Die-casting foundries need a floor-mounted, electrically driven six-axis industrial arm that takes hot castings out of the machine and sets them on a trim table. People do this badly: the parts are heavy, the air is hot and release agent sprays everywhere. The arm often stands still with its load held out while it waits. When the power fails it must hold its pose, and it must know that pose afterwards. Spray and splashes mustn't reach anything electrical on the part that enters the machine. Grippers also need air and signals near the front of the arm.

We are a machine builder with our own machining, gear cutting, hardening, round grinding, sheet metal, welding and paint. We can't grind or lap tooth flanks. Foundries, forges, moulders, extruders, steel stockists and drive makers supply us.

| Target | Value |
|---|---|
| Volume | 200 a year |
| Payload, centre of gravity at the flange face | 220 kg |
| Reach, column axis to wrist centre | 3100 mm |
| Static moment of the gripped load: about the wrist centre / about the flange axis | 1300 / 650 N m |
| Top speeds in short moves, column to flange | 100, 90, 90, 155, 160, 220 °/s |
| Foremost metre behind the wrist centre passes straight through | 400 x 320 mm opening |
| Mass | at most 1500 kg |
| Foot, M20 bolts to a steel floor plate (cable entry may overhang) | within 850 x 700 mm |
| Gripper interface | ISO 9409-1-125-6-M10 |
| Protection, air temperature | IP54, up to 40 °C |
| Supply | three-phase, 400 V |
| Cost to make | at most €40,000 |

## Design

**1. What 220 kg at three metres asks**

The load weighs 220 × 9.81 = 2160 N. With the forearm level it stands 1645 + 247 mm from the elbow, so it puts 4.1 kN m on J3. The arm's own weight adds an estimated 2.5, which makes 6.6 kN m. At full reach J2 sees an estimated 14.8 kN m. J1 lifts nothing but must swing the load: 220 × 3.35² = 2470 kg m², and about twice that with the arm. These figures rank the joints. J2 is the hard one, and every kilogram beyond the elbow counts.

**2. Link lengths**

J2 lies 315 mm ahead of the column. The lower arm is 1145 mm long. The forearm runs 205 mm above J3 and 1645 mm forward, so elbow to wrist is √(205² + 1645²) = 1658 mm. The links add up to 3118 mm, which leaves 18 mm for J2's stop short of level.

**3. Holding J2 up without a counterweight**

Unaided, J2 would need 14,800 / (240 × 0.84) = 73 N m from its motor, half as much again as a 7.5 kW servo's 48 N m. Two helpers are possible:
- A counterweight on a 0.6 m lever needs 5200 / (9.81 × 0.6) = 880 kg to give 5.2 kN m. That breaks the mass limit.
- A nitrogen spring beside the arm weighs about 12 kg. At 80° forward it pushes with about 34 kN on a 153 mm lever, which is 5.2 kN m.

The spring wins. Its pins nearly line up with J2 when the arm is upright, so it helps in both directions. It leaves the motor 9.6 kN m at full reach, against 9.7 rated. It also tilts the J2 bearing by about 34 kN × 0.186 m = 6.3 kN m, where the reducer bears 15. Swinging at J1's 9.8 kN m peak tilts it about the same axis, and together they come to 16 at worst; the J1 torque that keeps them below 15 has to be worked out and set in the controller.

**4. The elbow drive sits on its own axis**

Moving the 40 kg J3 motor down to the shoulder would spare J2 40 × 9.81 × 1.145 = 450 N m. It would also need a parallel rod with more sealed joints in the spray. I keep the motor at the elbow. J2 and J3 share one motor type.

**5. Nothing electrical goes into the die**

Motors at the wrist would need cables along the forearm. So the three wrist motors sit at the elbow, and three nested tubes carry their motion forward: 90 x 80, 55 x 47 and 25 x 19 mm (outside x bore). J4 turns the fork through a hollow reducer in the collar. J5 and J6 pass through mitre gears and through spur trains in the fork's cheeks. The price is a coupled wrist, which the controller must compensate.

**6. Motor, ratio and torque for each joint**

The motors reach 4000 rpm, or 24,000 °/s. At 90 °/s that allows J2 a ratio of 266 at most; I take 240.

| Joint | Motor | Ratio | Rated at joint | Reducer peak | Static need |
|---|---|---|---|---|---|
| J1 | 38 N m | 94/26 × 50 = 181 | 5500 N m | 9800 | none |
| J2 | 48 | 240 | 9700 | 17,500 | 9600 at full reach |
| J3 | 48 | 220 | 8950 | 12,250 | 6600 |
| J4 | 14.3 | 70/22 × 41 = 130 | 1450 | 2450 | 1300 |
| J5 | 14.3 | 58/22 × 51 = 134 | 1450 | 1960 | 1300 |
| J6 | 9.55 | 35/20 × 57 = 100 | 740 | 1030 | 650 |

Held at its peak, J1 would reach 100 °/s in about 4900 × 1.75 / 9800 = 0.9 s; the motor's torque falls above 1500 rpm, so it takes rather longer. Cycloidal reducers are bought complete, because their own bearings carry the next link. Eighteen M16 screws on a 220 mm circle hold the J2 carrier. At 130 kN each and 0.15 friction they grip 18 × 130 × 0.15 × 0.11 = 39 kN m.

**7. Iron behind, aluminium in front**

Base, turret, lower arm and elbow housing are ductile iron. Sleeve, fork and fork covers are A356, since iron would weigh 2.6 times as much there. The short tilting body stays in iron.

The cost aim decides the process. At 200 a year, sand patterns cost little per casting. Steel moulds would cost far more, and weldments of these curved hollow shapes would need fitting and stress relief every time. Patterns get 1.2° of draft and mostly 3 mm of stock on milled faces.

**8. Gears that are never ground on the flank**

Teeth are cut in 16MnCr5 and case-hardened; only seats are ground. Spur teeth are thinned by 0.05 modules to leave room for growth in the quench. Shims of nominally 0.5 mm under the mitre cartridges are chosen after hardening and set each mesh. One cartridge design serves in two places.

**9. A wrist held from both cheeks**

The J5 reducer locates the tilting body on the far side. On the near side a 120 x 150 x 16 ball bearing floats on the trunnion, so heat and shimming put no thrust on it.

**10. Fourteen lines through a turning column**

The harness rises through a tube in the J1 reducer, which is 88 mm clear in its end bushes. Each line has at least 1.3 m free, so ±180° twists it by 180 / 1.3 = 138° a metre. Ten lines go on in one 46 mm conduit outside the lower arm, with free loops of 765 and 710 mm, and end in the elbow box. Air and signal sockets for the gripper are on that box. Every motor has a brake, and lithium cells keep the encoders' turn counters alive.

**Making**
- Links and fork covers: sand cast round cores, milled, painted. The lower arm wants a horizontal boring mill.
- Gears: turned, hobbed or milled, case-hardened, seats ground.
- Cartridges, pins, cable tube, tool flange: turned.
- Long shafts: drawn tube with splined couplings welded on.
- Motor boxes: 2 mm sheet, laser cut, bent, welded, powder coated.
- Bought: motors, reducers, gas spring, bearings, seals, conduit, connectors.

**Assembly and service**
1. J1 reducer into the turret, both onto the base; then cable tube, harness and J1 motor.
2. J2 reducer to the lower arm, arm to the turret; elbow housing to the arm.
3. Nested wheels into the gear case; then shafts, sleeve and J4 reducer.
4. The wrist is built aside and slid onto the splines while the shafts still turn freely; then the elbow motors.
5. The gas spring is pinned empty and charged afterwards.
6. Grease, conduit, boxes, plugs, zeroing.

Motor plugs at the elbow are reached through a hatch. The near fork cover's screws lie under sealant, which must be dug out to open it.

**Check against the brief**
The model that follows doesn't have the hard stops called for below yet. They hold up its release, and so do the sums still open and the buyer's answer on the sockets.
- Volume: met; the processes suit 200 a year.
- Payload: to be tested at full reach, where J2 needs an estimated 9.6 kN m against 9.7 rated, a margin of only 1% or 100 N m. The motor alone misses long holding with the forearm level and the lower arm at 60°: J2 then needs an estimated 10.0 kN m forward and 10.6 over the back, against 9.7 rated. So during waits the controller sets J2's brake, which slows each restart a little. With the outlying load below, this brake must bear (10,600 + 770) / 240 = 47 N m; it is bought for 60.
- Reach: met. J2 stops at 80° forward, so 315 + 1145 × sin 80° + √(205² + 1645²) = 3100 mm. A forearm of 1625 mm would miss by 19 mm; the 20 mm more in sleeve and long shafts add at least 2160 × 0.02 = 43 N m to J2.
- Gripper moments: met at the wrist, 1450 and 740 N m rated, which leaves J4 and J5 150 N m for the wrist's own weight; even a solid iron cylinder of the hand's size, 184 x 247 mm, would take only 57. A centre of gravity 355 mm beyond the flange adds 770 N m to J2, which then exceeds its rating at full reach. The brake covers the waits; the motor's heating in the moves must be calculated, and a stronger spring or motor fitted if it is too much.
- Speeds: the motors turn fast enough (J2 could reach 100 °/s), but not shown under load. Lifting at full reach and 90 °/s takes 9600 × 1.57 / 0.84 = 18 kW from J2's 7.5 kW motor. J3 to J6 also need more than their motors' rated power when they lift their full static load at top speed. The short-time torque of all these motors at those speeds must be checked with their maker, then tested.
- Opening: met, 347 x 282 mm. If J4 rolls inside, the fork sweeps 425 mm and strikes the opening, so the controller must bar that.
- Mass: met by estimate, 1280 kg; to be weighed.
- Foot: met, 730 x 590 mm, ten M20.
- Gripper interface: met, with holes, rim and the standard's 80 mm recess. The flange is 28 mm thick, as 15.5 mm of thread hole, 2 of drill point and 8 of recess take 25.5; at 21 mm the recess would open the blind threads that hold the flange to its reducer.
- Air and signals near the front: missed. The sockets are on the elbow box, about 1.4 m behind the wrist centre, and the user's own lines must go on from there. Will that do for the buyer? Sockets at the wrist need a spray-proof line across J4 that still clears the opening.
- Power failure: brakes and battery-backed encoders are fitted; holding is to be tested. J4 and J5 need brakes of at least (1300 + 57) / 130 = 10.4 N m, J6 of 650 / 100 = 6.5; the motors' order doesn't name these torques yet, and must.
- Nothing electrical in the spray of the machine: met; the foremost metre holds no motor, cable or sensor.
- IP54 and 40 °C: to be tested. Air in the closed motor boxes gets hotter than that, so the motors' ratings there need a heat calculation first.
- Supply: met for the arm, 400 V motors; the cabinet with their drives stands apart and isn't part of this design.
- Cost: not costed, so €40,000 isn't shown; bought parts, castings and our own hours must be added up. Sand castings, unground flanks, shared motors and the repeated cartridge serve it.
- Hard stops: missed. Travel ends by software alone, so a control fault could crush someone. Every arm must have limit blocks for J2 and J3, a dog for J1, a second J2 block for the end over the back, which has no seat yet, and a buffered, stronger J1 stop, as two M10 screws can't take 4900 × 1.75² / 2 = 7.5 kJ. The stroke and force of the buffers, the faces that the blocks strike and the strength of their seats have to be worked out. The stops must leave J2 its 80° forward and be tested at full load and speed; dog and buffer cost J1 part of its ±180°.
- Other trade-offs: unground gears are louder and keep some backlash.

design.py (build123d, millimetres) builds the pieces and their assembly, and ends with product, the parts list, where each made piece names the folder of its shop programs. Part 1 of 6:

FILE: design.py
"""Six-axis foundry robot: 220 kg at 3100 mm reach."""

import math
from functools import cache
from itertools import accumulate
from typing import NamedTuple

from build123d import *


# ---- Axes and pose
SHOULDER_OUT, SHOULDER_UP = 315, 665
ARM_LENGTH, ELBOW_OFFSET, FOREARM_LENGTH, HAND_LENGTH = 1145, 205, 1645, 247
ARM_LEAN, FOREARM_RISE, HAND_DROP = 32.5, 30, 30

# ---- Shop sizes
DRAFT, STOCK, LEAD = 1.2, 3, 0.5  # degrees on patterns; stock on cast faces; lead-in chamfer
PLAY, WIDE_PLAY, TUBE_PLAY = 0.05, 0.15, 0.25  # off a pilot; off the wide pilots of the forearm; off a plug in drawn tube
SNUG, TIGHT, WARM_SNUG = 0.01, 0.02, 0.07  # on the seat of a bearing ring; of one that turns under its load; of one in aluminium, which is still tight at 65 C
SLIDING, SHAFT_PLAY = 0.02, 0.03  # play of a bearing ring that floats; off a motor's shaft, so that its gear slides on by hand
SHIM = 0.5  # under each mitre cartridge; it is chosen at assembly, for the teeth's contact and backlash
SHEET, FRAME, BRACKET = 2, 5, 4  # bent at an inside radius of one thickness
BACKLASH = 0.05  # modules off the thickness of each spur tooth. A mesh is cut with 0.2 to 0.3 of play; growth and out-of-round from the quench leave 0.07 at the least
MITRE_BACKLASH, SPLINE_PLAY = 0.08, 0.08  # off the thickness of a tooth
PRESSURE_ANGLE, MITRE_PRESSURE_ANGLE = 20, 25
THREADS = {  # ISO metric: pitch, tap drill, clearance hole, counterbore, ISO 4762 head, key
    3: (0.5, 2.5, 3.4, 6.5, 5.5, 2.5), 4: (0.7, 3.3, 4.5, 8, 7, 3), 5: (0.8, 4.2, 5.5, 10, 8.5, 4),
    6: (1, 5, 6.6, 11, 10, 5), 8: (1.25, 6.8, 9, 14, 13, 6), 10: (1.5, 8.5, 11, 17.5, 16, 8),
    12: (1.75, 10.2, 13.5, 20, 18, 10), 16: (2, 14, 17.5, 26, 24, 14)}
PLUG_THREADS = {8: (1, 7, 8), 12: (1.5, 10.5, 10)}  # grease plugs DIN 906: pitch, tap drill, length
WASHERS = {8: (8.4, 15, 1.6), 12: (13, 24, 2.5)}  # ISO 7092 and ISO 7089, 300 HV: bore, outside, thickness
WIDE_WASHERS = {8: (9, 28, 3), 12: (13.5, 44, 4)}  # ISO 7094

# ---- Base
FOOT_FRONT, FOOT_REAR, FOOT_HALF, FOOT_CORNER, FOOT_TOP, FOOT_PAD, PAD_HEIGHT = -330, 400, 295, 80, 31, 165, 5
ANCHORS, ANCHOR_HOLE, ANCHOR_SPOT = [(-292, 185), (-254, 219), (-215, 252), (238, 254), (284, 220)], 22, 38  # for M20
FOOT_DOWELS = [(-272, 254), (292, 262)]
DOME = [(322, FOOT_TOP), (300, 40), (290, 62), (281, 140), (255, 217)]  # radius, height
RIM_INSIDE, GUTTER, NECK_RADIUS, NECK_TOP = 243, 205, 207, 247
BASE_WALL, BASE_CEILING = 18, 171
TRANSIT, TRANSIT_AT, TRANSIT_LENGTH = 125, (245, 95), 70  # the harness is clamped in the wall of the dome
DUCT = [(190, 148), (320, 177), (362, 223), (470, 223)]  # cable duct in plan: x, half width
BOX_HALF, BOX_TOP, BOX_START, BOX_END, BOX_LAP = 219, 196, 470, 740, 30
BOX_SCREWS = (45, 162)  # heights
LAP_GAP, LAP_FOAM = 3, 4.5  # between the raw lap and the box; the free foam that fills it
STOP_BLOCK, STOP_SEAT, STOP_HEIGHT = (303, 353, 22), 202, 22  # front, rear, half width
ZERO_PIN, ZERO_PIN_LENGTH, ZERO_LUG = -260, 36, 248  # its x; the underside of the turret's lug
SIDE_BLOCK, SIDE_BLOCK_TOP = 150, 174
J1_FACE, J1_FLANGE, J1_SEAL = 201, 290, 385
CABLE_TUBE, CABLE_BORE, CABLE_TUBE_TOP, BUSH_BORE = 110, 100, 376, 88

# ---- Turret
SKIRT_RADIUS, SKIRT_BOTTOM, SKIRT_TOP, DECK = 255, 281, 325, 395
TURRET_NEAR, TURRET_FAR, WEB_NEAR, WEB_FAR = -92, 92, -30, 44
RING_RADIUS, RING_BACK = 207, 178
CHIN = [(-12, 318), (-250, 540)]  # centres of its lowest and highest arcs
PAD_INNER, PAD_OUTER, PAD_FACE, PAD_BOTTOM, PAD_TOP, PAD_HOLES = 87, 183, 263, 297, 337, (106, 164)
TAIL = [(150, 320, 6), (262, 320, 6), (290, 400, 60), (372, 490, 80), (360, 612, 40), (150, 640, 6)]
HUMP_FRONT, HUMP_TOP, WEB_TOP = -115, 525, 662
OUTLET, OUTLET_BORE, OUTLET_FACE, OUTLET_SAG = (225, 457), 70, -100, 9  # the conduit lies low in it
REAR_PIN, PIN_BOSS = (256, 548), 144
PEDESTAL, PEDESTAL_TOP = (-132, 172, 252), 420  # front, rear, far side
GEAR_ROOM, GEAR_CEILING, CABLE_FLOOR = 270, 341, 370
HAND_HOLE, HAND_HOLE_UP, HAND_HOLE_FACE, HAND_HOLE_RIM = (140, 114), 511, 41, 20  # in the web's far wall, behind the J1 motor
HARNESS_CLAMP, HARNESS_CLAMP_AT = (124, 44, 24), (6, 6, 514)  # on the near wall, over the cable tube
J1_MOTOR_ANGLE, J1_CABLE_HOLE, J2_CABLE_HOLE, J2_CABLE_BORE = 72, (-78, 143), (-213, 449), 48

# ---- Lower arm: x to the rear, z along it
ARM_OUTSIDE, HUB_OUTSIDE, HUB_INSIDE, ARM_TOP_INSIDE = -315, -178, -97, -172
HUB_RADIUS, ARM_TOP_RADIUS, EAR_RADIUS, ARM_CHAMFER, ARM_WALL = 200, 149, 90, 18, 14
FRONT_PIN, EAR_INSIDE, EAR_RECESS, EAR_FLOOR = (-162, 20), -272, 124, -284
ARM_BACK, ARM_BELLY, ARM_HEEL = (-95, 960, 298), (-703, 755, -647), (175, 400, 26)  # arcs: x, z, radius
ARM_INNER_FACE = [(-220, -94), (224, -94), (230, -48), (335, -38), (560, -76), (800, -128), (985, -169), (1310, -169)]  # z, y
ARM_BLENDS = (0, 12, 24, 200, 200, 200, 0, 0)  # at its corners
SLOT_RADIUS, SLOT_BACK, SLOT_FRONT = 62, 53, 172  # room for the balancer, angles from the arm's axis
SLOT_BLEND = 24  # where its wall stands on the hub
HUB_POCKET, HUB_POCKETS, HUB_FLOOR = [(x, 166, 17) for x in (-17, 17)], 12, -150  # the ribs between them tie the carrier's seat to the hub's rim
DISH_RADIUS, DISH_DEPTH = 84, 5  # in the hub, round the balancer's eye
RECESS, RECESS_STEP, RECESS_FLOOR = 252, -250, -205
ARM_BOSSES = [(-30, 875, 36, 8), (152, 883, 36, 8), (-72, 391, 36, 8), (-72, 250, 46, 16)]  # x, z, diameter, height
CLAMP_STATIONS, CLAMP_BOSS, CONDUIT_LINE = (255, 1043), 10, 48

# ---- Balancer
STRUT_PLANE, STRUT_TUBE, STRUT_EYE, STRUT_BODY, EYE_WIDTH, PIN = -228, 80, 98, 425, 60, 50
BOOT, BOOT_FOLD, BOOT_FOLDS = 78, 12, 16  # the bellows over its rod
STRUT_ROD, STRUT_BORE, STRUT_HOLLOW, STRUT_NOSE = 50, 66, 24, (70, 10)
PIN_SHOULDER, PIN_SPAN, PIN_BEARING, PIN_BEARING_WIDTH = 62, 64, 80, 40  # the span is the bearing with its two spacers
PIN_DEPTHS, PIN_BOSS_DEPTHS = {"front": 26, "rear": 56}, {"front": 60, "rear": 80}

# ---- Elbow housing: x up, z along the forearm
ELBOW_NEAR, ELBOW_HUB_FACE, ELBOW_HUB_RADIUS, CHEEK_INSIDE = -120, -125, 163, -100
BARREL_RADIUS, BARREL_FRONT, RING_FRONT = 140, 320, 345
MOTOR_FACE, GEAR_FLOOR, BARREL_BORE, ROOF = 180, 212, 190, 344
MOTOR_SEAT, BAY_FLOOR, BAY_SIDE = (78, 378, 150), 165, -83  # bottom, top and far edge of the wrist motors' seat
CHEEK = [(0, 0, 148), (195, 10, 62), (200, 150, 140), (250, 285, 30), (60, 285, 30)]
ELBOW_WINDOW = [(240, 42, 21), (264, 122, 21)]
ELBOW_LUG, ELBOW_LUG_ANGLE, ELBOW_LUG_FACE = 197, 37, -163
SCOOP = [(125, 222, 36), (190, 218, 38)]

# ---- Sleeve and collar, along the forearm
SLEEVE_RADIUS, SLEEVE_WALL, COLLAR_RADIUS, COLLAR_START, COLLAR_END = 119, 14, 141, 724, 782
SLEEVE_PAD, SLEEVE_PAD_RADIUS, SLEEVE_PAD_FACE = (552, 632), 42, -128
SLEEVE_LUG, SLEEVE_LUG_TOP = 570, 129
SLEEVE_FLANGE, SLEEVE_BORE, SLEEVE_WEB, J4_FACE, FORK_FACE, FORK_FLANGE = 367, 140, 670, 714, 762, 270

# ---- Fork: x up, z forward from the wrist centre
CHEEK_RADIUS, CROSS_AXIS, NEAR_SEAM, FAR_SEAM = 107, -288, -129, 170
WINDOW_NEAR, WINDOW_FAR, WINDOW_END = -100, 125, -190
TUBE = [(-870, 115, -115, 115, 2), (-790, 113, -113, 113, 2), (-710, 110, -110, 110, 2), (-630, 108, -108, 108, 2),
        (-550, 106, -106, 106, 2), (-490, 104, -104, 104, 2), (-440, 103, -103, 105, 2), (-400, 104, -106, 116, 2.3),
        (-365, 104, -112, 140, 3), (-335, 104, -118, 156, 4), (-305, 103, -122, 164, 5)]  # z, half height, near, far, fullness
TUBE_WALL, GEAR_POCKET, NEAR_FLOOR, FAR_FLOOR = 11, 96, -112, 157
COVER_NEAR, COVER_FAR, COVER_BEVEL, BEVEL_HEIGHT = 20, 26, 30, 13
GASKET, GASKET_SHEET = 1, 1.2  # squeezed and free
RIM_CIRCLE, RIM_SCREWS = 101.5, (4, 5)  # the covers' screws: pitches along a side, and round an end
WINDOW_BOSSES = [(x, -80) for x in (-74, 74)]
FORK_PADS = [(-292, 35, 119), (-690, 0, 121)]  # z, y, height of their faces

# ---- Tilting body and tool flange
BODY_RADIUS, BODY_NECK, BODY_FLANGE, BODY_NEAR, BODY_FAR, BODY_FRONT, BODY_BLEND = 92, 88, 98, 82, 103, 172, 10
J5_FACE, J6_FACE = 85, 219
FLANGE, FLANGE_CIRCLE, FLANGE_BACK, FLANGE_RECESS = 160, 125, 216, 80

# ---- Wrist gearing, measured from the crossing of each mitre pair
MITRE_MODULE, SMALL_MITRE, LARGE_MITRE, SMALL_FACE, LARGE_FACE = 4, 16, 24, 12, 17
JOURNAL, STUB, SHOULDER_RING = 25, 22, 32
NEAR_SHAFT, FAR_SHAFT = (42, 112), (60, 157)  # outer faces of their two bearings
NEAR_SEAT, TRUNNION_SEAT, FAR_SEAT, DRIVE_SEAT, DRIVE_SHAFT = 90, 75, 135, 185, (60, 118)
TRUNNION, NEAR_PILOT, FAR_PILOT, FAR_FLANGE = 120, 74, 106, 146
TRUNNION_SPIGOT, TRUNNION_FLOAT, TRUNNION_GROOVE, CARTRIDGE_GROOVE = 116, 1.5, 77.5, 175  # its O-ring shuts in the shim and the screws
TUBES = {4: (90, 80), 5: (55, 47), 6: (25, 19)}  # outside and inside of each axis' long shaft
COUPLINGS, COUPLING_SKIRT, COUPLING_SOCKET = {4: (96, 78), 5: (60, 48), 6: (30, 20)}, 7, 25  # one is welded on each of its ends
SPLINES = {4: (2, 40), 5: (2, 25), 6: (1.25, 17)}  # involute: module, teeth
SPLINE_PILOT, SPLINE_GROOVE = 8, 3  # the coupling's skirt lies on this pilot, whose O-ring keeps the splines in their grease
SPLINE_NECKS, SPLINE_LENGTH, SPLINE_NOSE, END_FLOAT = {4: 24, 5: 18, 6: 14}, 26, 12, 1  # the hob runs out in the neck
GEAR_LEVELS = {4: (270, 290), 5: (242, 262), 6: (216, 234)}
WRIST_MOTOR_ANGLES = {4: 49, 5: 118, 6: -30}
SPURS = {1: (2.5, 26, 94), 4: (2.5, 22, 70), 5: (2.5, 22, 58), 6: (2, 20, 35)}  # module, pinion, wheel
PINION_BEARINGS = {1: ("6911", 58, 64), 4: ("6908", 45, 74), 5: ("6908", 45, 46)}  # the shoulder before it, and its back from the motor's face
PINION_SLEEVE, PILOT_DEPTH = 70, 6
TRAIN_MODULE, TRAIN_WHEEL, TRAIN_IDLER, TRAIN_LEVELS = 3, 36, 60, (6, 22)

# ---- Motor boxes
SHOULDER_BOX = [(-165, 760), (-400, 760), (-417, 744), (-417, 515), (-317, 420), (-165, 420)]
SHOULDER_BOX_END, BOX_FRAME = 346, 20
TURRET_BOX, TURRET_BOX_TOP = (-110, 150, 50, 238), 758  # front, rear, near, far
TURRET_BOX_BEVEL = 24  # on the corner behind the shoulder ring
ELBOW_BOX_FLOOR, ELBOW_BOX_STEP, ELBOW_BOX_SIDE, ELBOW_BOX_REAR = -98, 114, 305, -95
ELBOW_BOX_FRONT, BROW_FRONT, BROW_INSIDE = [(LAP_GAP + FRAME, 116), (172, 116), (210, 203), (ELBOW_BOX_SIDE, 203)], 240, 153
HATCH, HATCH_RIM, HATCH_MIDDLE = (380, 250), 20, (125, 52)  # in the elbow box's far wall
CONDUIT, CONDUIT_GROOVE, CLAMP_HEIGHT = 46, 42, 29


class Motor(NamedTuple):
    """Catalogue sizes of a servo motor with brake and absolute encoder."""
    name: str
    kilowatts: float
    square: float
    length: float
    spigot: float
    circle: float
    screw: int
    shaft: float
    reach: float
    torque: float
    kilos: float
    end_screw: int = 0  # in a shaft that is tapped to DIN 332 D
    core: tuple = ()  # stator and rotor across
    levels: tuple = ()  # the ends of front shield, winding, rear shield and brake, from the mounting face
    shares: tuple = ()  # of its mass: housing, stator, rotor
    heads: tuple = (18, 5)  # the room for the coils' heads at each end of the iron, and how far they stand back from its rims
    hold: float = 0  # torque of its brake, where that must hold the arm out through long waits


class Reducer(NamedTuple):
    """Catalogue sizes of a cycloidal reducer. Its output face is z = 0."""
    length: float
    carrier: float
    body: float
    flange: float
    flange_at: tuple
    front: float
    sun: float
    ratio: int
    torque: float
    kilos: float
    nose: float = 0  # the case in front of its flange, where that differs from the body


BIG = Motor("Big", 7.5, 176, 295, 114.3, 200, 12, 35, 79, 48, 40,  # it holds the arm out for long: many poles, a wide rotor, a long stack and a flat encoder
            core=(164, 120), levels=(22, 208, 226, 267), shares=(0.14, 0.35, 0.37), hold=60)
MAIN = Motor("Main", 6, 176, 280, 114.3, 200, 12, 35, 79, 38, 33, 12,  # a long stack and a flat encoder
             core=(150, 105), levels=(22, 198, 216, 252), shares=(0.22, 0.31, 0.33))
TOOTH_WOUND = {"levels": (20, 136, 152, 180), "heads": (11, 3)}  # a coil round each tooth has short heads, which leaves room for a long stack
WRIST = Motor("Wrist", 3, 120, 205, 110, 145, 8, 22, 55, 14.3, 11.5, 8, core=(112, 78), shares=(0.17, 0.33, 0.36), **TOOTH_WOUND)
SMALL = Motor("Small", 2, 100, 205, 95, 115, 8, 19, 55, 9.55, 8, core=(92, 64), shares=(0.18, 0.32, 0.36), **TOOTH_WOUND)
MOTORS = {1: MAIN, 2: BIG, 3: BIG, 4: WRIST, 5: WRIST, 6: SMALL}
REDUCERS = {
    1: Reducer(105, 320, 355, 444, (-51, -89), -10, 160, 50, 9800, 72),
    2: Reducer(131, 275, 310, 395, (-33, -113), -30, 52, 240, 17500, 102),  # bears 15 kN m of tilt and 46 kN across
    3: Reducer(130, 253, 284, 325, (-9, -52), -9, 52, 220, 12250, 57),
    4: Reducer(96, 168, 200, 270, (-30, -48), -7, 92, 41, 2450, 25, 236),
    5: Reducer(74, 130, 160, 189, (-47, -67), -20, 34, 51, 1960, 9.5),
    6: Reducer(68, 104, 128, 176, (-26, -47), -6, 36, 57, 1030, 8, 160)}
ROLLER_RING = (220, 25)  # J4 runs on crossed rollers, 160 x 220 x 25, C 82 kN, C0 135 kN: 12.7 kN m of tilt, where wrist and load ask 3.5 at rest and 7 in a stop
KEYS = {19: (6, 6, 3.5), 22: (6, 6, 3.5), 35: (10, 8, 5)}  # DIN 6885: width, height, depth
BEARINGS = {"6003": (17, 35, 10), "6205": (25, 52, 15), "6905": (25, 42, 9), "6908": (40, 62, 12), "6911": (55, 80, 13), "3911": (55, 80, 19),
            "3820": (100, 125, 19), "6824": (120, 150, 16), "pin": (PIN, PIN_BEARING, PIN_BEARING_WIDTH)}
O_RINGS = {  # bore, cord
    "Hub cover ring": (246, 3), "Cap ring": (58, 2), "Cable tube ring": (106, 2), "Trunnion ring": (TRUNNION_SPIGOT - 4, 2), "Cartridge ring": (FAR_PILOT - 4, 2),
    **{f"J{k} spline ring": (outside - 4, 2) for k, (outside, _) in TUBES.items()}}
RING_GROOVES = {2: (1.7, 2.7), 3: (2.5, 4)}  # by cord: depth and width
OIL_SEALS = {  # DIN 3760: bore, outside, width
    "J1 outer seal": (REDUCERS[1].body, J1_SEAL, 15), "Cable tube seal": (CABLE_TUBE, 130, 12), "Trunnion seal": (TRUNNION, 140, 7.5),
    "J4 wheel seal": (95, 120, 12), "J5 wheel seal": (55, 72, 8), "Outer mitre seal": (55, 85, 8), "Inner shaft seal": (25, 35, 7)}
CIRCLIPS = {25: (23.9, 1.3, 30, 1.2), 55: (52, 2.15, 62, 2), 52: (55, 2.15, 46, 2), 80: (83.5, 2.65, 70, 2.5)}  # DIN 471 by shaft, DIN 472 by bore: groove, its width, free edge, thickness

# ---- Frames: z runs along a link or an axis
NEAR, FAR, FLIP = Rot(90, 0, 0), Rot(-90, 0, 0), Rot(180, 0, 0)  # z toward -y, +y, -z
UP, DOWN = Rot(0, 90, 0), Rot(0, -90, 0)  # z toward +x, -x
ALONG_X = Plane.YZ.location
SHOULDER = Pos(-SHOULDER_OUT, 0, SHOULDER_UP)
ARM = SHOULDER * Rot(0, ARM_LEAN, 0)
ARM_TOP = Pos(0, 0, ARM_LENGTH)
ELBOW = ARM * ARM_TOP * Rot(0, FOREARM_RISE - ARM_LEAN - 90, 0)
BARREL = Pos(ELBOW_OFFSET, 0, 0)
FOREARM = ELBOW * BARREL
FORK = FOREARM * Pos(0, 0, FOREARM_LENGTH)
FORK_BACK = Pos(0, 0, -FOREARM_LENGTH)
ROOT, IDLER = Pos(0, 0, CROSS_AXIS), Pos(0, 0, CROSS_AXIS / 2)
HAND = FORK * Rot(0, -HAND_DROP, 0)


# ---- Outlines and solids
def lift(z):
    return Pos(0, 0, z)


def polar(radius, angle):
    return radius * math.cos(math.radians(angle)), radius * math.sin(math.radians(angle))


def circle_of(count, diameter, first=0):
    return [polar(diameter / 2, first + 360 * k / count) for k in range(count)]


def rounded(corners):
    """The arcs (x, y, radius) that round a polygon's corners (x, y, radius); hollow ones come out negative."""
    if sum(a[0] * b[1] - a[1] * b[0] for a, b in zip(corners, corners[1:] + corners[:1])) < 0:
        corners = corners[::-1]
    arcs = []
    for k, (x, y, radius) in enumerate(corners):
        back, on = ((Vector(*corners[i % len(corners)][:2]) - Vector(x, y)).normalized() for i in (k - 1, k + 1))
        centre = Vector(x, y) + (back + on) * (radius / abs(back.cross(on).Z))
        arcs.append((centre.X, centre.Y, math.copysign(radius, on.cross(back).Z)))
    return arcs


def oblong(x0, x1, y0, y1, radius=0):
    return rounded([(x0, y0, radius), (x1, y0, radius), (x1, y1, radius), (x0, y1, radius)])


def tangents(arcs, inset=0):
    """From each arc to the next, anticlockwise: where the straight begins and ends, and the radius that follows it."""
    runs = []
    for (x0, y0, r0), (x1, y1, r1) in zip(arcs, arcs[1:] + arcs[:1]):
        out = Vector(*polar(1, math.degrees(math.atan2(y1 - y0, x1 - x0) - math.acos((r0 - r1) / math.hypot(x1 - x0, y1 - y0)))))
        runs.append((Vector(x0, y0) + out * (r0 - inset), Vector(x1, y1) + out * (r1 - inset), r1 - inset))
    return runs


def outline(arcs, inset=0, z=0):
    """The wire that lies round the arcs as a belt does round wheels."""
    if len(arcs) == 1:
        return Wire.make_circle(arcs[0][2] - inset, Plane((*arcs[0][:2], z)))
    runs, edges = tangents(arcs, inset), []
    for (a, b, radius), (c, _, _) in zip(runs, runs[1:] + runs[:1]):
        edges += [Edge.make_line(a, b)] + ([Edge.make_tangent_arc(b, b - a, c)] if abs(radius) > 1e-6 else [])
    return lift(z) * Wire(edges)


def prism(arcs, z0, z1, inset=0):
    return Solid.extrude(Face(outline(arcs, inset, z0)), Vector(0, 0, z1 - z0))


def plate(corners, z0, z1, radius=0):
    return prism(rounded([(*corner, radius) for corner in corners]), z0, z1)


def grid(across, along):
    return [(a * across / 2, b * along / 2) for a, b in ((-1, -1), (1, -1), (1, 1), (-1, 1))]


def drafted(arcs, z0, z1, parting=0, edge=0):
    """A prism that narrows both ways from the parting; edge rounds its z1 end."""
    levels = [z0, parting, z1] if (z0 - parting) * (z1 - parting) < 0 else [z0, z1]
    nearest = min(abs(z - parting) for z in levels)
    solid = Solid.make_loft([outline(arcs, (abs(z - parting) - nearest) * math.tan(math.radians(DRAFT)), z) for z in levels], True)
    return solid.fillet(edge, solid.edges().filter_by_position(Axis.Z, z1 - 0.01, z1 + 0.01).filter_by(Plane.XY)) if edge else solid


def sideways(arcs, y0, y1, parting=0, edge=0):
    """A drafted prism along y from an outline in x and z."""
    return NEAR * drafted(arcs, -y0, -y1, -parting, edge)


def cored(arcs, y0, y1, inset=0):
    """A plain prism along y, for what a core forms."""
    return NEAR * prism(arcs, -y0, -y1, inset)


def block(x0, x1, y0, y1, z0, z1):
    return Solid.make_box(x1 - x0, y1 - y0, z1 - z0, Plane((x0, y0, z0)))


def rod(diameter, z0, z1):
    return Solid.make_cylinder(diameter / 2, abs(z1 - z0), Plane((0, 0, min(z0, z1))))


def spun(corners):
    """A solid of revolution about z from the corners (radius, z) or (radius, z, rounding) of its section."""
    return Solid.revolve(NEAR * Face(outline(rounded([(*c, 0)[:3] for c in corners]))), 360, Axis.Z)


def stepped(start, outside, inside=(), lead=LEAD, sharp=()):
    """The section of a turned piece: from z = start, steps (diameter, z of its end) outside and inside; a third number is the diameter at the end of a cone.
    Square edges that stand out are chamfered, but not those of the diameters in sharp."""
    def side(steps):
        levels = [start] + [step[1] for step in steps]
        return list(dict.fromkeys((d / 2, z) for k, (first, _, *last) in enumerate(steps) for d, z in zip((first, *(last or [first])), levels[k:])))
    points = side(outside) + side(inside or [(0, outside[-1][1])])[::-1]
    way, section = math.copysign(1, outside[-1][1] - start), []
    for before, here, after in zip(points[-1:] + points, points, points[1:] + points[:1]):
        back, on = Vector(*before) - Vector(*here), Vector(*after) - Vector(*here)
        if lead and 2 * here[0] not in (0, *sharp) and way * on.cross(back).Z > 0 and abs(on.dot(back)) < 1e-6 and min(back.length, on.length) > 3.2 * lead:
            section += [tuple(Vector(*here) + v.normalized() * lead)[:2] for v in (back, on)]
        else:
            section.append(here)
    return section


def ring_groove(pilot, z):
    """The steps of a pilot as far as the end of the groove, which begins at z, for an O-ring of 2 that seals in a bore of the next whole size."""
    depth, width = RING_GROOVES[2]
    return [(pilot, z), (math.ceil(pilot) - 2 * depth, z + width)]


def turn(section):
    """Revolves a section into the part that is being built."""
    add(spun(section))


def remove(*solids):
    add(list(solids), mode=Mode.SUBTRACT)


# ---- Machined features
class Cut(NamedTuple):
    """A milled seat or face. Its floor lies in the place's xy plane, and the cutter comes from +z."""
    name: str
    place: Location
    arcs: list
    height: float
    fit: bool = False  # its wall locates something
    mouth: float = 0  # height of its lead-in chamfer
    land: float = 0  # the cut lies outside the arcs, so wide

    def solid(self):
        if self.land and self.mouth:
            r, foot = self.arcs[0][2], self.mouth - WIPER_LEAD
            return self.place * spun([(r, 0), (r + self.land, 0), (r + self.land, self.height), (r, self.height), (r, self.mouth + 0.2), (r - (WIPER_LEAD + 0.2) * math.tan(math.pi / 6), self.mouth + 0.2), (r, foot)])
        if self.land:
            return self.place * (prism(self.arcs, 0, self.height, -self.land) - prism(self.arcs, 0, self.height))
        if self.mouth:
            r = self.arcs[0][2]
            return self.place * spun([(0, 0), (r, 0), (r, self.mouth - 1), (r + 1.2, self.mouth + 0.2), (r, self.mouth + 0.2), (r, self.height), (0, self.height)])
        return self.place * prism(self.arcs, 0, self.height)


def seat(name, axis, diameter, floor, top, fit=False, mouth=None):
    """A round cut about the z of axis, from floor out to top."""
    return Cut(name, axis * lift(floor) * (FLIP if top < floor else Rot()), [(0, 0, diameter / 2)], abs(top - floor), fit, abs(mouth - floor) if mouth is not None else 0)


class Hole(NamedTuple):
    """A hole that runs down the place's -z. Kinds: through, blind, flat, reamed, tapped, countersunk."""
    place: Location
    kind: str
    d: float
    depth: float
    thread: float = 0  # length of a blind thread
    above: float = 0  # metal that it also clears above its place
    fine: bool = False  # it takes a grease plug

    def pitch_and_core(self):
        return (PLUG_THREADS if self.fine else THREADS)[self.d][:2]

    def solid(self):
        if self.thread:
            section = stepped(self.above, [(self.d, -self.thread), (self.pitch_and_core()[1], -self.depth)], lead=0)
        elif self.kind == "countersunk":
            section = [(0, 0), (self.d / 2, 0), (0, -self.d / 2)]
        else:
            return self.place * rod(self.d, self.above, -self.depth)
        return self.place * spun(section)


def tapped(place, size, thread, above=0):
    return Hole(place, "tapped", size, thread + 2 * THREADS[size][0], thread, above)


class Screws(NamedTuple):
    """A set of screws. Each head bears at a place's origin; grip is the way from there to the thread, sunk the depth of its counterbore."""
    size: int
    length: float
    places: list
    grip: float
    sunk: float = 0
    standard: str = "ISO4762"
    washer: tuple = (0, 0, 0)  # under each head, and part of the grip

    def at(self, frame):
        return self._replace(places=[frame * p for p in self.places])

    def within(self, frame):
        return self.at(frame.inverse())

    def clear(self, depth=None):
        (_, _, hole, bore, _, _), (_, outside, under) = THREADS[self.size], self.washer
        bores = [Hole(p * lift(self.sunk), "flat", outside + LEAD if under else bore, self.sunk + under) for p in self.places if self.sunk]
        return bores + [Hole(p * lift(-under), "through", hole, depth or self.grip - under) for p in self.places]

    def tap(self, wall=0):
        """Their blind threads, or threads right through a wall."""
        thread = math.ceil(self.length - self.grip + 1.5 * THREADS[self.size][0])
        return [Hole(p * lift(-self.grip), "tapped", self.size, wall) if wall else tapped(p * lift(-self.grip), self.size, thread) for p in self.places]


def screws(size, length, spots, head, face, sunk=0, standard="ISO4762", washer=(0, 0, 0)):
    """Screws along z at the spots: their heads bear at z = head, and their threads begin at z = face."""
    return Screws(size, length, [Pos(x, y, head) * (FLIP if face > head else Rot()) for x, y in spots], abs(face - head), sunk, standard, washer)


def machine(cuts=(), holes=()):
    """Takes the cuts and holes out of the part that is being built."""
    for cut in cuts:
        add(cut.solid(), mode=Mode.SUBTRACT, clean=not holes)
    if holes:
        remove(*[hole.solid() for hole in holes])


def dowel_hole(place, depth):
    return Hole(place, "reamed", DOWEL, depth)


def grease_port(place, size, depth):
    """In a thin wall its thread goes right through."""
    return Hole(place, "tapped", size, depth, 1.5 * size * (depth > 2 * size), 3, True)


def grease_way(place, depth):
    return Hole(place, "blind", GREASE_WAY, depth)


def grease_outlet(axis, level, rim):
    """In the piece that a carrier is screwed to: the way that meets the carrier's, and the port that crosses it, so high over the face."""
    place, inside = OUTPUT[axis] * GREASE_OUT[axis], GREASE_OUT[axis].position.length
    return grease_way(place * FLIP, level + 5), grease_port(place * Pos(rim - inside, 0, level) * UP, 8, rim - inside)


def zero_hole(place):
    """There is one on each side of a joint, and the two pins of a gauge enter both when the axis stands at zero"""
    return Hole(place, "reamed", 6, 7, above=2)


def centres(axis):
    module, pinion, wheel = SPURS[axis]
    return module * (pinion + wheel) / 2


def shaft_screw(motor):
    """It clamps a pinion against the shoulder of the motor's shaft."""
    washer = WIDE_WASHERS[motor.end_screw]
    return screws(motor.end_screw, round(2.5 * motor.end_screw), [(0, 0)], motor.reach + LEAD + washer[2], motor.reach, washer=washer)


def motor_screws(motor):
    flange = round(motor.square / 10)
    return screws(motor.screw, 5 * round((flange + 1.5 * motor.screw) / 5), circle_of(4, motor.circle, 45), -flange, 0)


# ---- Where the drives sit, each in the frame of the casting that holds it
DOWEL, DOWEL_LENGTH, GREASE_WAY = 10, 24, 7
DOWEL_HEAD, DOWEL_LAND, DOWEL_FLANK = 10, 2, 30  # of a diamond pin: the length in the carrier, the width of its two lands, the angle of its flats
MOTOR_AT = {1: Pos(*polar(centres(1), J1_MOTOR_ANGLE), PEDESTAL_TOP) * FLIP, 2: SHOULDER * NEAR * lift(-WEB_FAR), 3: NEAR,
            **{k: BARREL * Pos(*polar(centres(k), angle), MOTOR_FACE) for k, angle in WRIST_MOTOR_ANGLES.items()}}
J2_FACE, J3_FACE = HUB_INSIDE - 27, ARM_TOP_INSIDE - 5
OUTPUT = {1: lift(J1_FACE) * FLIP, 2: NEAR * lift(-J2_FACE), 3: NEAR * lift(-J3_FACE), 4: lift(J4_FACE) * FLIP,
          5: NEAR * lift(-J5_FACE), 6: lift(J6_FACE)}

# ---- Screws of the reducers, in their own frames
CASE_SCREWS = {
    1: screws(12, 45, circle_of(16, 412, 11.25), -64, -89, 13),
    2: screws(12, 80, circle_of(24, 336, 7.5), -174, -113, 42),
    3: screws(10, 100, circle_of(24, 303, 7.5), -132, -52, 45),
    4: screws(8, 25, circle_of(16, 250, -78.75), -59, -48, 12, washer=WASHERS[8]),  # drawn to 20 kN: 180 MPa on the aluminium
    5: screws(8, 35, circle_of(12, 175, 15), -67, -47),
    6: screws(8, 100, [polar(72, a + b) for a in (0, 180) for b in (-36, -12, 12, 36)], -134, -47, 168)}
CARRIER_SCREWS = {
    1: screws(16, 55, circle_of(12, 250, 15), J1_FACE - BASE_CEILING, 0),
    2: screws(16, 120, circle_of(18, 220, 10), -93, 0, 38),
    3: screws(16, 55, circle_of(16, 190, 11.25), J3_FACE - RECESS_FLOOR, 0),
    4: screws(12, 100, [polar(65, 30 * k) for k in range(12) if k % 4], -66, 0, 23),
    5: screws(10, 70, circle_of(8, 96, 22.5), -55, 0, 12),
    6: screws(8, 60, circle_of(8, 76, 22.5), -49, 0, 19)}
CARRIER_DOWEL = {k: Rot(0, 0, 120 * (k == 4)) * Pos(math.hypot(s.places[0].position.X, s.places[0].position.Y), 0) for k, s in CARRIER_SCREWS.items()}
GREASE_OUT = {k: Rot(0, 0, angle) * Pos(radius, 0) for k, radius, angle in ((1, 140, -120), (4, 65, -120), (5, 48, -90), (6, 38, 45))}  # the ways that the carriers come with
J4_GREASE_IN = Pos(65, 0)

# ---- Other screws, in the frame of their link
TUBE_SCREWS = screws(8, 20, circle_of(4, 132, 45), BASE_CEILING - 8, BASE_CEILING)
CENTRE_GEAR, CENTRE_GEAR_FACE = (311, 336), 315
CENTRE_GEAR_SCREWS = screws(8, 25, circle_of(6, 138), 327, CENTRE_GEAR_FACE, 9)
HOOD_SCREWS = [screws(6, 16, [(BOX_START + BOX_LAP / 2, s * z) for z in BOX_SCREWS], BOX_HALF, BOX_HALF - SHEET - LAP_GAP, standard="ISO7380").at(side) for side, s in ((NEAR, 1), (FAR, -1))]
LUG, TOOTHED = 1, (6.4, 11, 0, 0.7)  # tongue of a ring terminal; washer DIN 6798 A, pressed flat
EARTH_SCREW = screws(6, 12, [(-150, BOX_TOP - 11.5)], BOX_START + BOX_LAP + LUG + TOOTHED[3], BOX_START + BOX_LAP).at(ALONG_X)  # on bare iron
STOP_SCREWS = screws(10, 25, [(STOP_BLOCK[0] + 12, 0), (STOP_BLOCK[1] - 12, 0)], STOP_SEAT + 11, STOP_SEAT, STOP_HEIGHT - 11)
TURRET_BOX_SCREWS = screws(6, 16, [(x, y) for x in (TURRET_BOX[0] - 11, TURRET_BOX[1] + 11) for y in (115, 215)], PEDESTAL_TOP + FRAME, PEDESTAL_TOP)
SHOULDER_BOX_SCREWS = screws(6, 16, [(-428, 635), (-428, 700), (-340, 771), (-290, 771), (-154, 540), (-154, 450)], -TURRET_FAR - FRAME, -TURRET_FAR).at(NEAR)
HAND_HOLE_AT, TURRET_HATCH = Pos(0, HAND_HOLE_FACE + GASKET, HAND_HOLE_UP) * FAR, [side + 2 * HAND_HOLE_RIM for side in HAND_HOLE]
TURRET_HATCH_SCREWS = screws(5, 10, [(x, y) for x in (-80, 0, 80) for y in (-67, 0, 67) if x or y], SHEET, -GASKET, standard="ISO7380")
HARNESS_CLAMP_PLACE = Pos(HARNESS_CLAMP_AT)
HARNESS_SCREWS = screws(6, 55, circle_of(2, 104), HARNESS_CLAMP[1] / 2, -HARNESS_CLAMP[1] / 2).at(FAR)
RING_SCREWS = screws(10, 30, circle_of(12, 218, 4), RING_FRONT - 11, BARREL_FRONT, 11)
SLEEVE_SCREWS = screws(12, 40, circle_of(12, 180, 15), SLEEVE_FLANGE + WASHERS[12][2], RING_FRONT, washer=WASHERS[12])  # drawn to 50 kN: 160 MPa on the aluminium
NEAR_CARTRIDGE_SCREWS = screws(8, 30, circle_of(6, 98), NEAR_SEAT + 16, NEAR_SEAT, 8)
TRUNNION_SCREWS = screws(8, 30, circle_of(6, 98), TRUNNION_SEAT + 16, TRUNNION_SEAT, 25)
FAR_CARTRIDGE_SCREWS = screws(8, 30, circle_of(6, 126), FAR_SEAT + 16, FAR_SEAT, 8)
DRIVE_CARTRIDGE_SCREWS = screws(8, 30, circle_of(6, 126), DRIVE_SEAT + 16, DRIVE_SEAT, 8)
ROOT_NEAR, ROOT_FAR = -66, 111  # inner faces of the fork's root
NEAR_COVER_AT, FAR_COVER_AT = NEAR * lift(GASKET - NEAR_SEAM), Rot(0, 0, 180) * NEAR * lift(FAR_SEAM + GASKET)
RIM_SPOTS = [*[(x, CROSS_AXIS * k / RIM_SCREWS[0]) for x in (-RIM_CIRCLE, RIM_CIRCLE) for k in range(RIM_SCREWS[0] + 1)],
             *[(x, y + CROSS_AXIS * (y < 0)) for x, y in circle_of(2 * RIM_SCREWS[1], 2 * RIM_CIRCLE) if abs(y) > 1]]
COVER_SCREWS = {
    COVER_NEAR: screws(4, 16, RIM_SPOTS, 4.5, -GASKET, 8, "ISO7380"), COVER_FAR: screws(5, 25, RIM_SPOTS, COVER_FAR - BEVEL_HEIGHT, -GASKET, 7, "ISO7380")}
IDLER_AT = [IDLER * NEAR * lift(-NEAR_FLOOR), IDLER * FAR * lift(FAR_FLOOR)]
FRONT_PIN_AT, REAR_PIN_AT = Pos(FRONT_PIN[0], STRUT_PLANE, FRONT_PIN[1]) * NEAR, Pos(REAR_PIN[0], STRUT_PLANE, REAR_PIN[1]) * NEAR
PIN_FLOORS = {end: -PIN_SPAN / 2 - depth for end, depth in PIN_DEPTHS.items()}
PIN_SCREWS = {end: screws(12, length, [(0, 0)], 22, PIN_FLOORS[end]) for end, length in (("front", 100), ("rear", 130))}
PLATE_SPOTS = [(-30, 46), (-30, 78)]  # of a conduit plate, from its clamp
ARM_PLATE_AT = [Pos(CONDUIT_LINE, ARM_OUTSIDE - CLAMP_BOSS, z) * NEAR for z in CLAMP_STATIONS]
ARM_PLATE_SCREWS = [screws(6, 16, [(x, way * y) for x, y in PLATE_SPOTS], BRACKET, 0, standard="ISO7380").at(place) for way, place in zip((1, -1), ARM_PLATE_AT)]
ELBOW_BRACKET_AT, BARREL_PLATE_AT = Pos(242, -143, 277) * NEAR * Rot(0, 0, 25), Pos(22, -82, BARREL_FRONT) * Rot(0, 0, 24)
ELBOW_BRACKET_SCREWS = screws(6, 16, [(0, -14), (0, 14)], BRACKET, 0, standard="ISO7380")
BARREL_PLATE_SCREWS = screws(6, 16, [(42, -28), (48, -2)], BRACKET, 0, standard="ISO7380")
ELBOW_CONDUIT_SCREWS = [ELBOW_BRACKET_SCREWS.at(ELBOW_BRACKET_AT), BARREL_PLATE_SCREWS.at(BARREL_PLATE_AT)]
STEP_BRACKET_AT, OUTLET_BRACKET_AT = Pos(32, -150, 366) * NEAR, Pos(OUTLET[0], OUTLET_FACE, OUTLET[1] - OUTLET_SAG) * NEAR
STEP_BRACKET_SCREWS = screws(6, 16, [(-13, 0), (13, 0)], BRACKET, 0, standard="ISO7380")
OUTLET_BRACKET_SCREWS = screws(6, 16, [(56, -12), (56, 12)], BRACKET, 0, standard="ISO7380")
ELBOW_BOX_SCREWS = screws(6, 20, [*[(x, ELBOW_BOX_REAR - 14) for x in (-55, 55)], *[(ELBOW_BOX_FLOOR - 14, z) for z in (-55, 55)]], -LAP_GAP - FRAME, 0).at(NEAR)
ROOF_SCREWS = screws(6, 16, [(ROOF + 20, y) for y in (45, 115)], MOTOR_FACE - LAP_GAP - SHEET, MOTOR_FACE)
BAY_FOOT_SCREWS = screws(6, 16, [(50, y) for y in (-62, -20)], BAY_FLOOR + LAP_GAP + SHEET, BAY_FLOOR).at(UP)


# ---- Base
FOOT = oblong(FOOT_FRONT, FOOT_REAR, -FOOT_HALF, FOOT_HALF, FOOT_CORNER)
FOOT_PADS = [oblong(x, x + FOOT_PAD, y, y + FOOT_PAD, 20) for x in (FOOT_FRONT - 10, FOOT_REAR - FOOT_PAD - 25) for y in (6 - FOOT_HALF, FOOT_HALF - FOOT_PAD - 6)]

LAP = oblong(SHEET + LAP_GAP - BOX_TOP, -PAD_HEIGHT - SHEET - LAP_GAP, SHEET + LAP_GAP - BOX_HALF, BOX_HALF - SHEET - LAP_GAP, 4)  # seen along x
TRANSIT_PLACE = Pos(TRANSIT_AT[0], 0, TRANSIT_AT[1]) * ALONG_X


def both_sides(half, radius):
    return rounded([(x, -y, radius) for x, y in half] + [(x, y, radius) for x, y in half[::-1]])

@cache
def base_body():
    """The base as its pattern has it, parted at the underside of the foot plate."""
    with BuildPart() as base:
        with BuildSketch(Plane.XZ):
            with BuildLine():
                ThreePointArc(*DOME[:3])
                ThreePointArc(*DOME[2:])
                Polyline(DOME[-1], (RIM_INSIDE, DOME[-1][1]), (RIM_INSIDE - 3, GUTTER), (NECK_RADIUS + 2, GUTTER), (NECK_RADIUS, NECK_TOP), (0, NECK_TOP),
                         (0, PAD_HEIGHT), (2 * FOOT_HALF, PAD_HEIGHT), (2 * FOOT_HALF, FOOT_TOP), DOME[0])
            make_face()
        revolve(axis=Axis.Z)
        add([drafted(pad, PAD_HEIGHT, -STOCK, PAD_HEIGHT) for pad in FOOT_PADS])
        add(drafted(FOOT, -10, NECK_TOP + 10, PAD_HEIGHT), mode=Mode.INTERSECT)
        add(drafted(both_sides(DUCT, 6), PAD_HEIGHT, BOX_TOP, PAD_HEIGHT))
        add(drafted(oblong(-SIDE_BLOCK, SIDE_BLOCK, 150, FOOT_HALF - 3, 12), FOOT_TOP - 5, SIDE_BLOCK_TOP, PAD_HEIGHT, 5))
        add(drafted(oblong(-273, -246, -15, 15, 3), 150, DOME[-1][1] - 1, PAD_HEIGHT))  # zero mark
        add(Solid.make_loft([outline(oblong(350, x, -y, y, 3), z=z) for x, y, z in ((460, 32, BOX_TOP - 3), (412, 30, BOX_TOP + 36))], True))  # backs the J1 stop
        add(drafted(oblong(STOP_BLOCK[0] - 3, STOP_BLOCK[1] + 3, -STOP_BLOCK[2] - 5, STOP_BLOCK[2] + 5, 4), BOX_TOP - 3, STOP_SEAT + STOCK, PAD_HEIGHT))
        remove(*[side * prism(rounded([(0, 178, 8), (34, 230, 0), (-34, 230, 0)]), RIM_INSIDE + 6, FOOT_HALF) for side in (NEAR, Rot(0, 0, 180) * NEAR)])  # drain notches
    return base.part


@cache
def base_room():
    """What the core forms: the inside of the dome, the cable duct and the reducer's seat."""
    unit, (foot, _), (waist, level) = REDUCERS[1], DOME[2], DOME[3]
    with BuildPart() as room:
        turn([(0, -10), (foot - BASE_WALL, -10), (waist - BASE_WALL, level - 10, 60), (240, BASE_CEILING - STOCK, 30),
              (CABLE_TUBE / 2 - STOCK, BASE_CEILING - STOCK), (CABLE_TUBE / 2 - STOCK, J1_FACE + STOCK), (unit.carrier / 2 - STOCK, J1_FACE + STOCK),
              (unit.carrier / 2 - STOCK, J1_FACE + 11), (unit.body / 2, J1_FACE + 11), (unit.body / 2, NECK_TOP + 10), (0, NECK_TOP + 10)])
        add(prism(both_sides([(x + 12, y - BASE_WALL - 4) for x, y in DUCT[:3]] + [(BOX_END, DUCT[3][1] - BASE_WALL - 4)], 10), PAD_HEIGHT + BASE_WALL, BOX_TOP - BASE_WALL) - rod(2 * foot, 0, BOX_TOP))
        add(TRANSIT_PLACE * rod(TRANSIT, -10, TRANSIT_LENGTH))
        add(prism(oblong(BASE_WALL - SIDE_BLOCK, SIDE_BLOCK - BASE_WALL, 150, FOOT_HALF - BASE_WALL - 5, 10), FOOT_TOP, SIDE_BLOCK_TOP - BASE_WALL))
    return room.part


@cache
def base_casting():
    with BuildPart() as base:
        add(base_body())
        add(UP * prism(LAP, BOX_START - 10, BOX_START + BOX_LAP))  # for the connector box
        remove(base_room())
    return base.part


BASE_CUTS = [
    seat("J1 oil seal seat", Pos(), J1_SEAL, NECK_TOP - 15, NECK_TOP + 2, True, NECK_TOP),
    seat("Room for the J1 case", Pos(), REDUCERS[1].body + 7, J1_FACE + 8, NECK_TOP),
    seat("J1 carrier seat", Pos(), REDUCERS[1].carrier, J1_FACE, J1_FACE + 12, True, J1_FACE + 8),
    seat("Screw face", Pos(), 292, BASE_CEILING, BASE_CEILING - 20),
    seat("Cable tube bore", Pos(), CABLE_TUBE, J1_FACE + 4, BASE_CEILING - 4, True, BASE_CEILING),
    Cut("Stop seat", lift(STOP_SEAT), oblong(STOP_BLOCK[0] - 16, STOP_BLOCK[1], -48, 48, 11), 34),
    Cut("Foot pads", FLIP, oblong(FOOT_FRONT - 60, FOOT_REAR + 60, -FOOT_HALF - 60, FOOT_HALF + 60, 40), STOCK + 1)]
GUTTER_DRAINS = [Hole(Pos(x, y, GUTTER), "through", 9, GUTTER - BASE_CEILING + STOCK + 2) for x, y in circle_of(4, 442, 45)]
BASE_PORTS = [grease_port(OUTPUT[1] * GREASE_OUT[1] * Pos(128, 0, 15) * UP, 12, 137)]  # grease out, under the J1 reducer
BASE_HOLES = [
    grease_way(OUTPUT[1] * GREASE_OUT[1] * FLIP, 17), dowel_hole(Pos(ZERO_PIN, 0, DOME[-1][1] - 1), 12), *STOP_SCREWS.tap(),
    *[Hole(Pos(x, s * y, FOOT_TOP), "flat", ANCHOR_SPOT, 2, above=3) for x, y in ANCHORS for s in (-1, 1)],
    *[Hole(Pos(x, s * y, FOOT_TOP), "through", ANCHOR_HOLE, FOOT_TOP) for x, y in ANCHORS for s in (-1, 1)],
    *[Hole(Pos(x, s * y, FOOT_TOP), "through", 12, FOOT_TOP) for x, y in FOOT_DOWELS for s in (-1, 1)],
    *CARRIER_SCREWS[1].at(OUTPUT[1]).clear(), dowel_hole(OUTPUT[1] * CARRIER_DOWEL[1] * FLIP, 14), *TUBE_SCREWS.tap(), *EARTH_SCREW.tap(),
    *[h for s in HOOD_SCREWS for h in s.tap(BASE_WALL - SHEET - LAP_GAP)]]


def make_base():
    with BuildPart() as base:
        add(base_casting())
        machine(BASE_CUTS, BASE_HOLES + GUTTER_DRAINS + BASE_PORTS)
    return base.part


def make_stop_block():
    """A dog under the turret's lug strikes it."""
    front, rear, half = STOP_BLOCK
    with BuildPart() as stop:
        with BuildSketch(Plane.XY.offset(STOP_SEAT)), Locations(((front + rear) / 2, 0)):
            Rectangle(rear - front, 2 * half)
        extrude(amount=STOP_HEIGHT)
        machine(holes=STOP_SCREWS.clear())
    return stop.part


# ---- Turret, parted at y = 0
MOTOR_POCKET, J2_FLANGE = oblong(-97, 97, -97, 97, 14), REDUCERS[2].flange_at[1] - J2_FACE
J2_ZERO, J2_LIMIT_AT = Rot(0, -38, 0), Pos(-532, 0, 569) * Rot(0, -15, 0)


@cache
def turret_body():
    (low_x, low_z), (high_x, high_z), (front, rear, far), pin_floor = *CHIN, PEDESTAL, PIN_FLOORS["rear"] - STRUT_PLANE
    with BuildPart() as skirt:
        turn([(0, 240), (SKIRT_RADIUS, 240), (SKIRT_RADIUS, SKIRT_TOP, 8), (110, 364), (0, 366)])
        add(sideways(rounded([(-280, 258, 7), (-205, 258, 7), (-205, SKIRT_BOTTOM, 3), (280, SKIRT_BOTTOM, 7), (280, DECK, 7), (-280, DECK, 7)]), 270, -270), mode=Mode.INTERSECT)
    with BuildPart() as chin:
        add(Solid.make_loft([outline([(x, 0, SKIRT_RADIUS)], z=z) for x, z in CHIN], True))
        add(sideways(rounded([(-180, low_z + 3, 4), (-180, DECK - 4, 4), (-312, DECK + 2, 30), (-400, 505, 4), (-520, 512, 4), (-520, low_z + 3, 4)]), TURRET_FAR - 4, TURRET_NEAR + 2), mode=Mode.INTERSECT)
    with BuildPart() as turret:
        add([skirt.part, chin.part])
        add(SHOULDER * NEAR * spun([(0, -TURRET_FAR - STOCK), (RING_BACK, -TURRET_FAR - STOCK), (RING_RADIUS - 1, -28, 30), (RING_RADIUS, 0), (RING_RADIUS - 2, STOCK - TURRET_NEAR), (0, STOCK - TURRET_NEAR)]))
        add(sideways(rounded([(-228, 300, 4), (240, 300, 4), (270, DECK, 4), (-300, DECK, 4)]), WEB_FAR, TURRET_NEAR + 2))  # deck
        add(sideways(rounded([(-320, 380, 4), (200, 380, 4), (285, 600, 4), (285, WEB_TOP, 5), (-200, WEB_TOP + 4, 4), (-390, 500, 4)]), WEB_FAR, WEB_NEAR))  # web
        add(sideways(oblong(215, 287, 600, WEB_TOP + 2, 5), WEB_FAR, TURRET_NEAR + 2))  # lug for accessories
        add(sideways(rounded([(-270, 328, 4), (front + 8, 328, 4), (front + 8, DECK - 6, 4), (front - 6, DECK, 4), (front - 6, 700, 4), (-385, 560, 4), (-432, 522, 4)]), 0, TURRET_FAR + STOCK))  # seat of the shoulder box
        add(sideways(oblong(HUMP_FRONT, 260, 330, HUMP_TOP, 58), 0, TURRET_NEAR + 4, edge=46))  # hump over the cable tube
        add(sideways(rounded(TAIL), WEB_FAR, TURRET_NEAR + 2))
        add(Pos(REAR_PIN[0], 0, REAR_PIN[1]) * NEAR * spun([(0, 0), (PIN_BOSS / 2 + 11, 0), (PIN_BOSS / 2 + 9, 96), (PIN_BOSS / 2 + 1.6, 108, 20), (PIN_BOSS / 2, 184, 10), (PIN_SHOULDER / 2 + 8, 188), (PIN_SHOULDER / 2 + 4, 199),
                                                               (PIN / 2 - STOCK, 199), (PIN / 2 - STOCK - 2, pin_floor + STOCK), (0, pin_floor + STOCK)]))
        add(Pos(OUTLET[0], 0, OUTLET[1]) * NEAR * spun([(0, 0), (58, 0), (54, -OUTLET_FACE - 2, 6), (0, -OUTLET_FACE - 2)]))
        add(OUTLET_BRACKET_AT * drafted(oblong(34, 72, -24, 24, 6), -40, STOCK, -40))
        add(Solid.make_loft([NEAR * outline(oblong(-160 + i, -142 - i, 380, z, 3), z=-y) for i, z, y in ((0, 500, 0), (1, 470, -45), (2, DECK + 3, -86))], True))  # rib
        add(sideways(oblong(front, rear, 318, PEDESTAL_TOP + STOCK + 6, 8), 0, far))  # seat of the J1 motor
        add([sideways(oblong(x, x + PAD_OUTER - PAD_INNER + 10, PAD_BOTTOM - 5, PAD_TOP + 5, 10), PAD_FACE + STOCK, -PAD_FACE - STOCK) for x in (-PAD_OUTER - 5, PAD_INNER - 5)])
        add(sideways(oblong(-338, -238, ZERO_LUG - STOCK, 268, 4), 20, -20))  # carries the zero pin, and takes a J1 limit dog
        add(sideways(rounded([(-562, 541, 5), (-500, 505, 5), (-460, 540, 5), (-485, 585, 5), (-548, 568, 5)]), 0, TURRET_NEAR + 2))  # seat for a J2 limit block; it runs back to the parting
        add(SHOULDER * J2_ZERO * sideways(oblong(-22, 22, 190, RING_RADIUS + 12, 4), 0, TURRET_NEAR + 4))  # zero mark
        add(sideways(oblong(2, 62, 330, 382, 6), 0, STEP_BRACKET_AT.position.Y - STOCK))  # conduit boss
    return turret.part


@cache
def turret_room():
    """What the cores form: the gear room, the cable room with its openings, and the J2 bore."""
    j1, j2, ring = REDUCERS[1], REDUCERS[2], SHOULDER * NEAR * rod(2 * RING_RADIUS + 6, -100, 100)
    with BuildPart() as room:
        turn(stepped(230, [(j1.body - 2 * STOCK, J1_FLANGE + 15), (GEAR_ROOM, GEAR_CEILING), (CABLE_TUBE + 4, CABLE_FLOOR + 10)], lead=0))
        add(cored(rounded([(-100, CABLE_FLOOR, 12), (250, CABLE_FLOOR, 20), (285, 440, 20), (250, 485, 15), (165, 485, 15), (150, 500, 15), (-85, 500, 30)]), WEB_FAR - 16, TURRET_NEAR + 26))
        add(cored(rounded([(-285, CABLE_FLOOR + 2, 12), (170, CABLE_FLOOR + 2, 12), (170, WEB_TOP - 16, 12), (-405, WEB_TOP - 16, 12), (-405, 470, 12)]), WEB_FAR - 18, WEB_NEAR + 14) - ring)
        add(Pos(OUTLET[0], 0, OUTLET[1]) * NEAR * rod(OUTLET_BORE, 0, 120))
        add(Pos(J2_CABLE_HOLE[0], 0, J2_CABLE_HOLE[1]) * FAR * rod(J2_CABLE_BORE, 0, 120))
        add(HAND_HOLE_AT * plate(grid(*HAND_HOLE), -30, 8, 20))
        add(cored(rounded([(168, 470, 10), (275, 450, 10), (350, 505, 50), (340, 594, 24), (168, 618, 14)]), WEB_FAR - 17, TURRET_NEAR + 30))  # tail
        add(REAR_PIN_AT * rod(PIN_BOSS / 2, -PIN_SPAN / 2 - PIN_BOSS_DEPTHS["rear"], -180))
        add([cored(oblong(x, x + 84, 334, CABLE_FLOOR + 20, 14), WEB_FAR - 19, TURRET_NEAR + 28) for x in (-250, 154)])  # deck
        add(cored(rounded([(-282, CABLE_FLOOR + 8, 14), (-156, CABLE_FLOOR + 8, 14), (-156, 600, 14), (-380, 600, 14), (-380, 478, 14)]), 0, TURRET_FAR - 20) - ring)  # under the ring
        add(prism(oblong(-114, -44, 0, 190, 14), CABLE_FLOOR + 1, PEDESTAL_TOP - 14))
        add(prism(oblong(PEDESTAL[0] + 20, PEDESTAL[1] - 20, 20, PEDESTAL[2] - 20, 16), GEAR_CEILING + 21, PEDESTAL_TOP - 30) - MOTOR_AT[1] * rod(108, 0, 100))
        add(MOTOR_AT[1] * rod(70, 20, PEDESTAL_TOP - J1_FLANGE))
        add(Pos(*J1_CABLE_HOLE) * prism([(0, -20, 22), (0, 0, 22)], CABLE_FLOOR + 10, PEDESTAL_TOP + 30))
        add(SHOULDER * NEAR * spun(stepped(120, [(j2.flange, J2_FLANGE + STOCK), (j2.body - 2 * STOCK, -14), (64, -120)], lead=0)))
        add([MOTOR_AT[2] * prism(MOTOR_POCKET, -STOCK, -80, STOCK), MOTOR_AT[2] * rod(272, -STOCK, WEB_FAR - TURRET_FAR + 18)])
    return room.part


@cache
def turret_casting():
    with BuildPart() as turret:
        add(turret_body())
        remove(turret_room())
    return turret.part


def motor_seat(axis, pocket, floor):
    """The pilot bore of a motor, the seat of its pinion's bearing or of the sleeve for this, and the pocket for the teeth."""
    cuts = [seat(f"J{axis} motor pilot", MOTOR_AT[axis], MOTORS[axis].spigot, PILOT_DEPTH, -12, True, 0)]
    if axis in PINION_BEARINGS:
        name, _, back = PINION_BEARINGS[axis]
        _, outside, width = BEARINGS[name]
        cuts.append(seat(f"J{axis} pinion bearing seat", MOTOR_AT[axis], outside + SLIDING if axis == 1 else PINION_SLEEVE, back + width + 3, 0, True, PILOT_DEPTH))
    return cuts + [seat(f"J{axis} pinion pocket", MOTOR_AT[axis], pocket, floor, 0)]


TURRET_CUTS = [
    seat("J1 flange face", Pos(), REDUCERS[1].flange + 8, J1_FLANGE, 240),
    seat("J1 case pilot", Pos(), REDUCERS[1].body, J1_FLANGE + 18, J1_FLANGE - 2, True, J1_FLANGE),
    Cut("Dog seat", lift(ZERO_LUG) * FLIP, oblong(-352, -228, -34, 34, 11), STOCK + 1),
    seat("Cable tube seal seat", Pos(), OIL_SEALS["Cable tube seal"][1], GEAR_CEILING + 12, GEAR_CEILING - 2, True, GEAR_CEILING),
    *[Cut(name, lift(PEDESTAL_TOP), oblong(front, rear, near, PEDESTAL[2] + 33, 32), 12) for name, front, rear, near in (
        ("J1 motor face", TURRET_BOX[0] - 4, PEDESTAL[1] + 60, WEB_FAR + 2), ("Turret box face", PEDESTAL[0] - 70, PEDESTAL[0] + 55, TURRET_FAR + STOCK + 3))],
    *motor_seat(1, 76, PEDESTAL_TOP - 304),
    seat("Ring face", SHOULDER * NEAR, 2 * RING_RADIUS + 10, -TURRET_NEAR, STOCK + 2 - TURRET_NEAR),
    seat("J2 flange seat", SHOULDER * NEAR, REDUCERS[2].flange + 5, J2_FLANGE, STOCK - TURRET_NEAR),
    seat("J2 case pilot", SHOULDER * NEAR, REDUCERS[2].body, -8, J2_FLANGE + 5, True, J2_FLANGE),
    Cut("J2 limit seat", J2_LIMIT_AT * NEAR * lift(-2), oblong(-40, 24, 0, 24, 11), 2 - TURRET_NEAR),
    Cut("Shoulder box face", FAR * lift(TURRET_FAR), oblong(-540, PEDESTAL[0] - 3, -890, -DECK + 5, 32), STOCK + 1),
    Cut("J2 motor face", MOTOR_AT[2] * FLIP, MOTOR_POCKET, TURRET_FAR + STOCK - WEB_FAR), *motor_seat(2, 70, 36),
    Cut("Hatch face", HAND_HOLE_AT * lift(-GASKET), oblong(-106, 106, -230, TURRET_HATCH[1] / 2 + 3, 32), WEB_FAR - HAND_HOLE_FACE + 1),
    seat("Rear pin face", REAR_PIN_AT, 90, -PIN_SPAN / 2, -20), seat("Rear pin bore", REAR_PIN_AT, PIN, PIN_FLOORS["rear"], -25, True, -PIN_SPAN / 2),
    Cut("Conduit boss", STEP_BRACKET_AT, oblong(-46, 46, -14, 30, 11), 10), Cut("Outlet face", OUTLET_BRACKET_AT, oblong(20, 90, -40, 26, 12), 10),
    *[Cut("Fork pocket pad", side * lift(PAD_FACE), oblong(-PAD_OUTER - 50, PAD_OUTER + 50, s * 317 - 70, s * 317 + 70, 40), STOCK + 1) for side, s in ((NEAR, 1), (FAR, -1))],
    *[Cut("Type plate face", side * lift(SKIRT_RADIUS - 7), oblong(-PAD_INNER + 8, PAD_INNER - 8, s * 305 - 45, s * 305 + 45, 11), 9) for side, s in ((NEAR, 1), (FAR, -1))]]
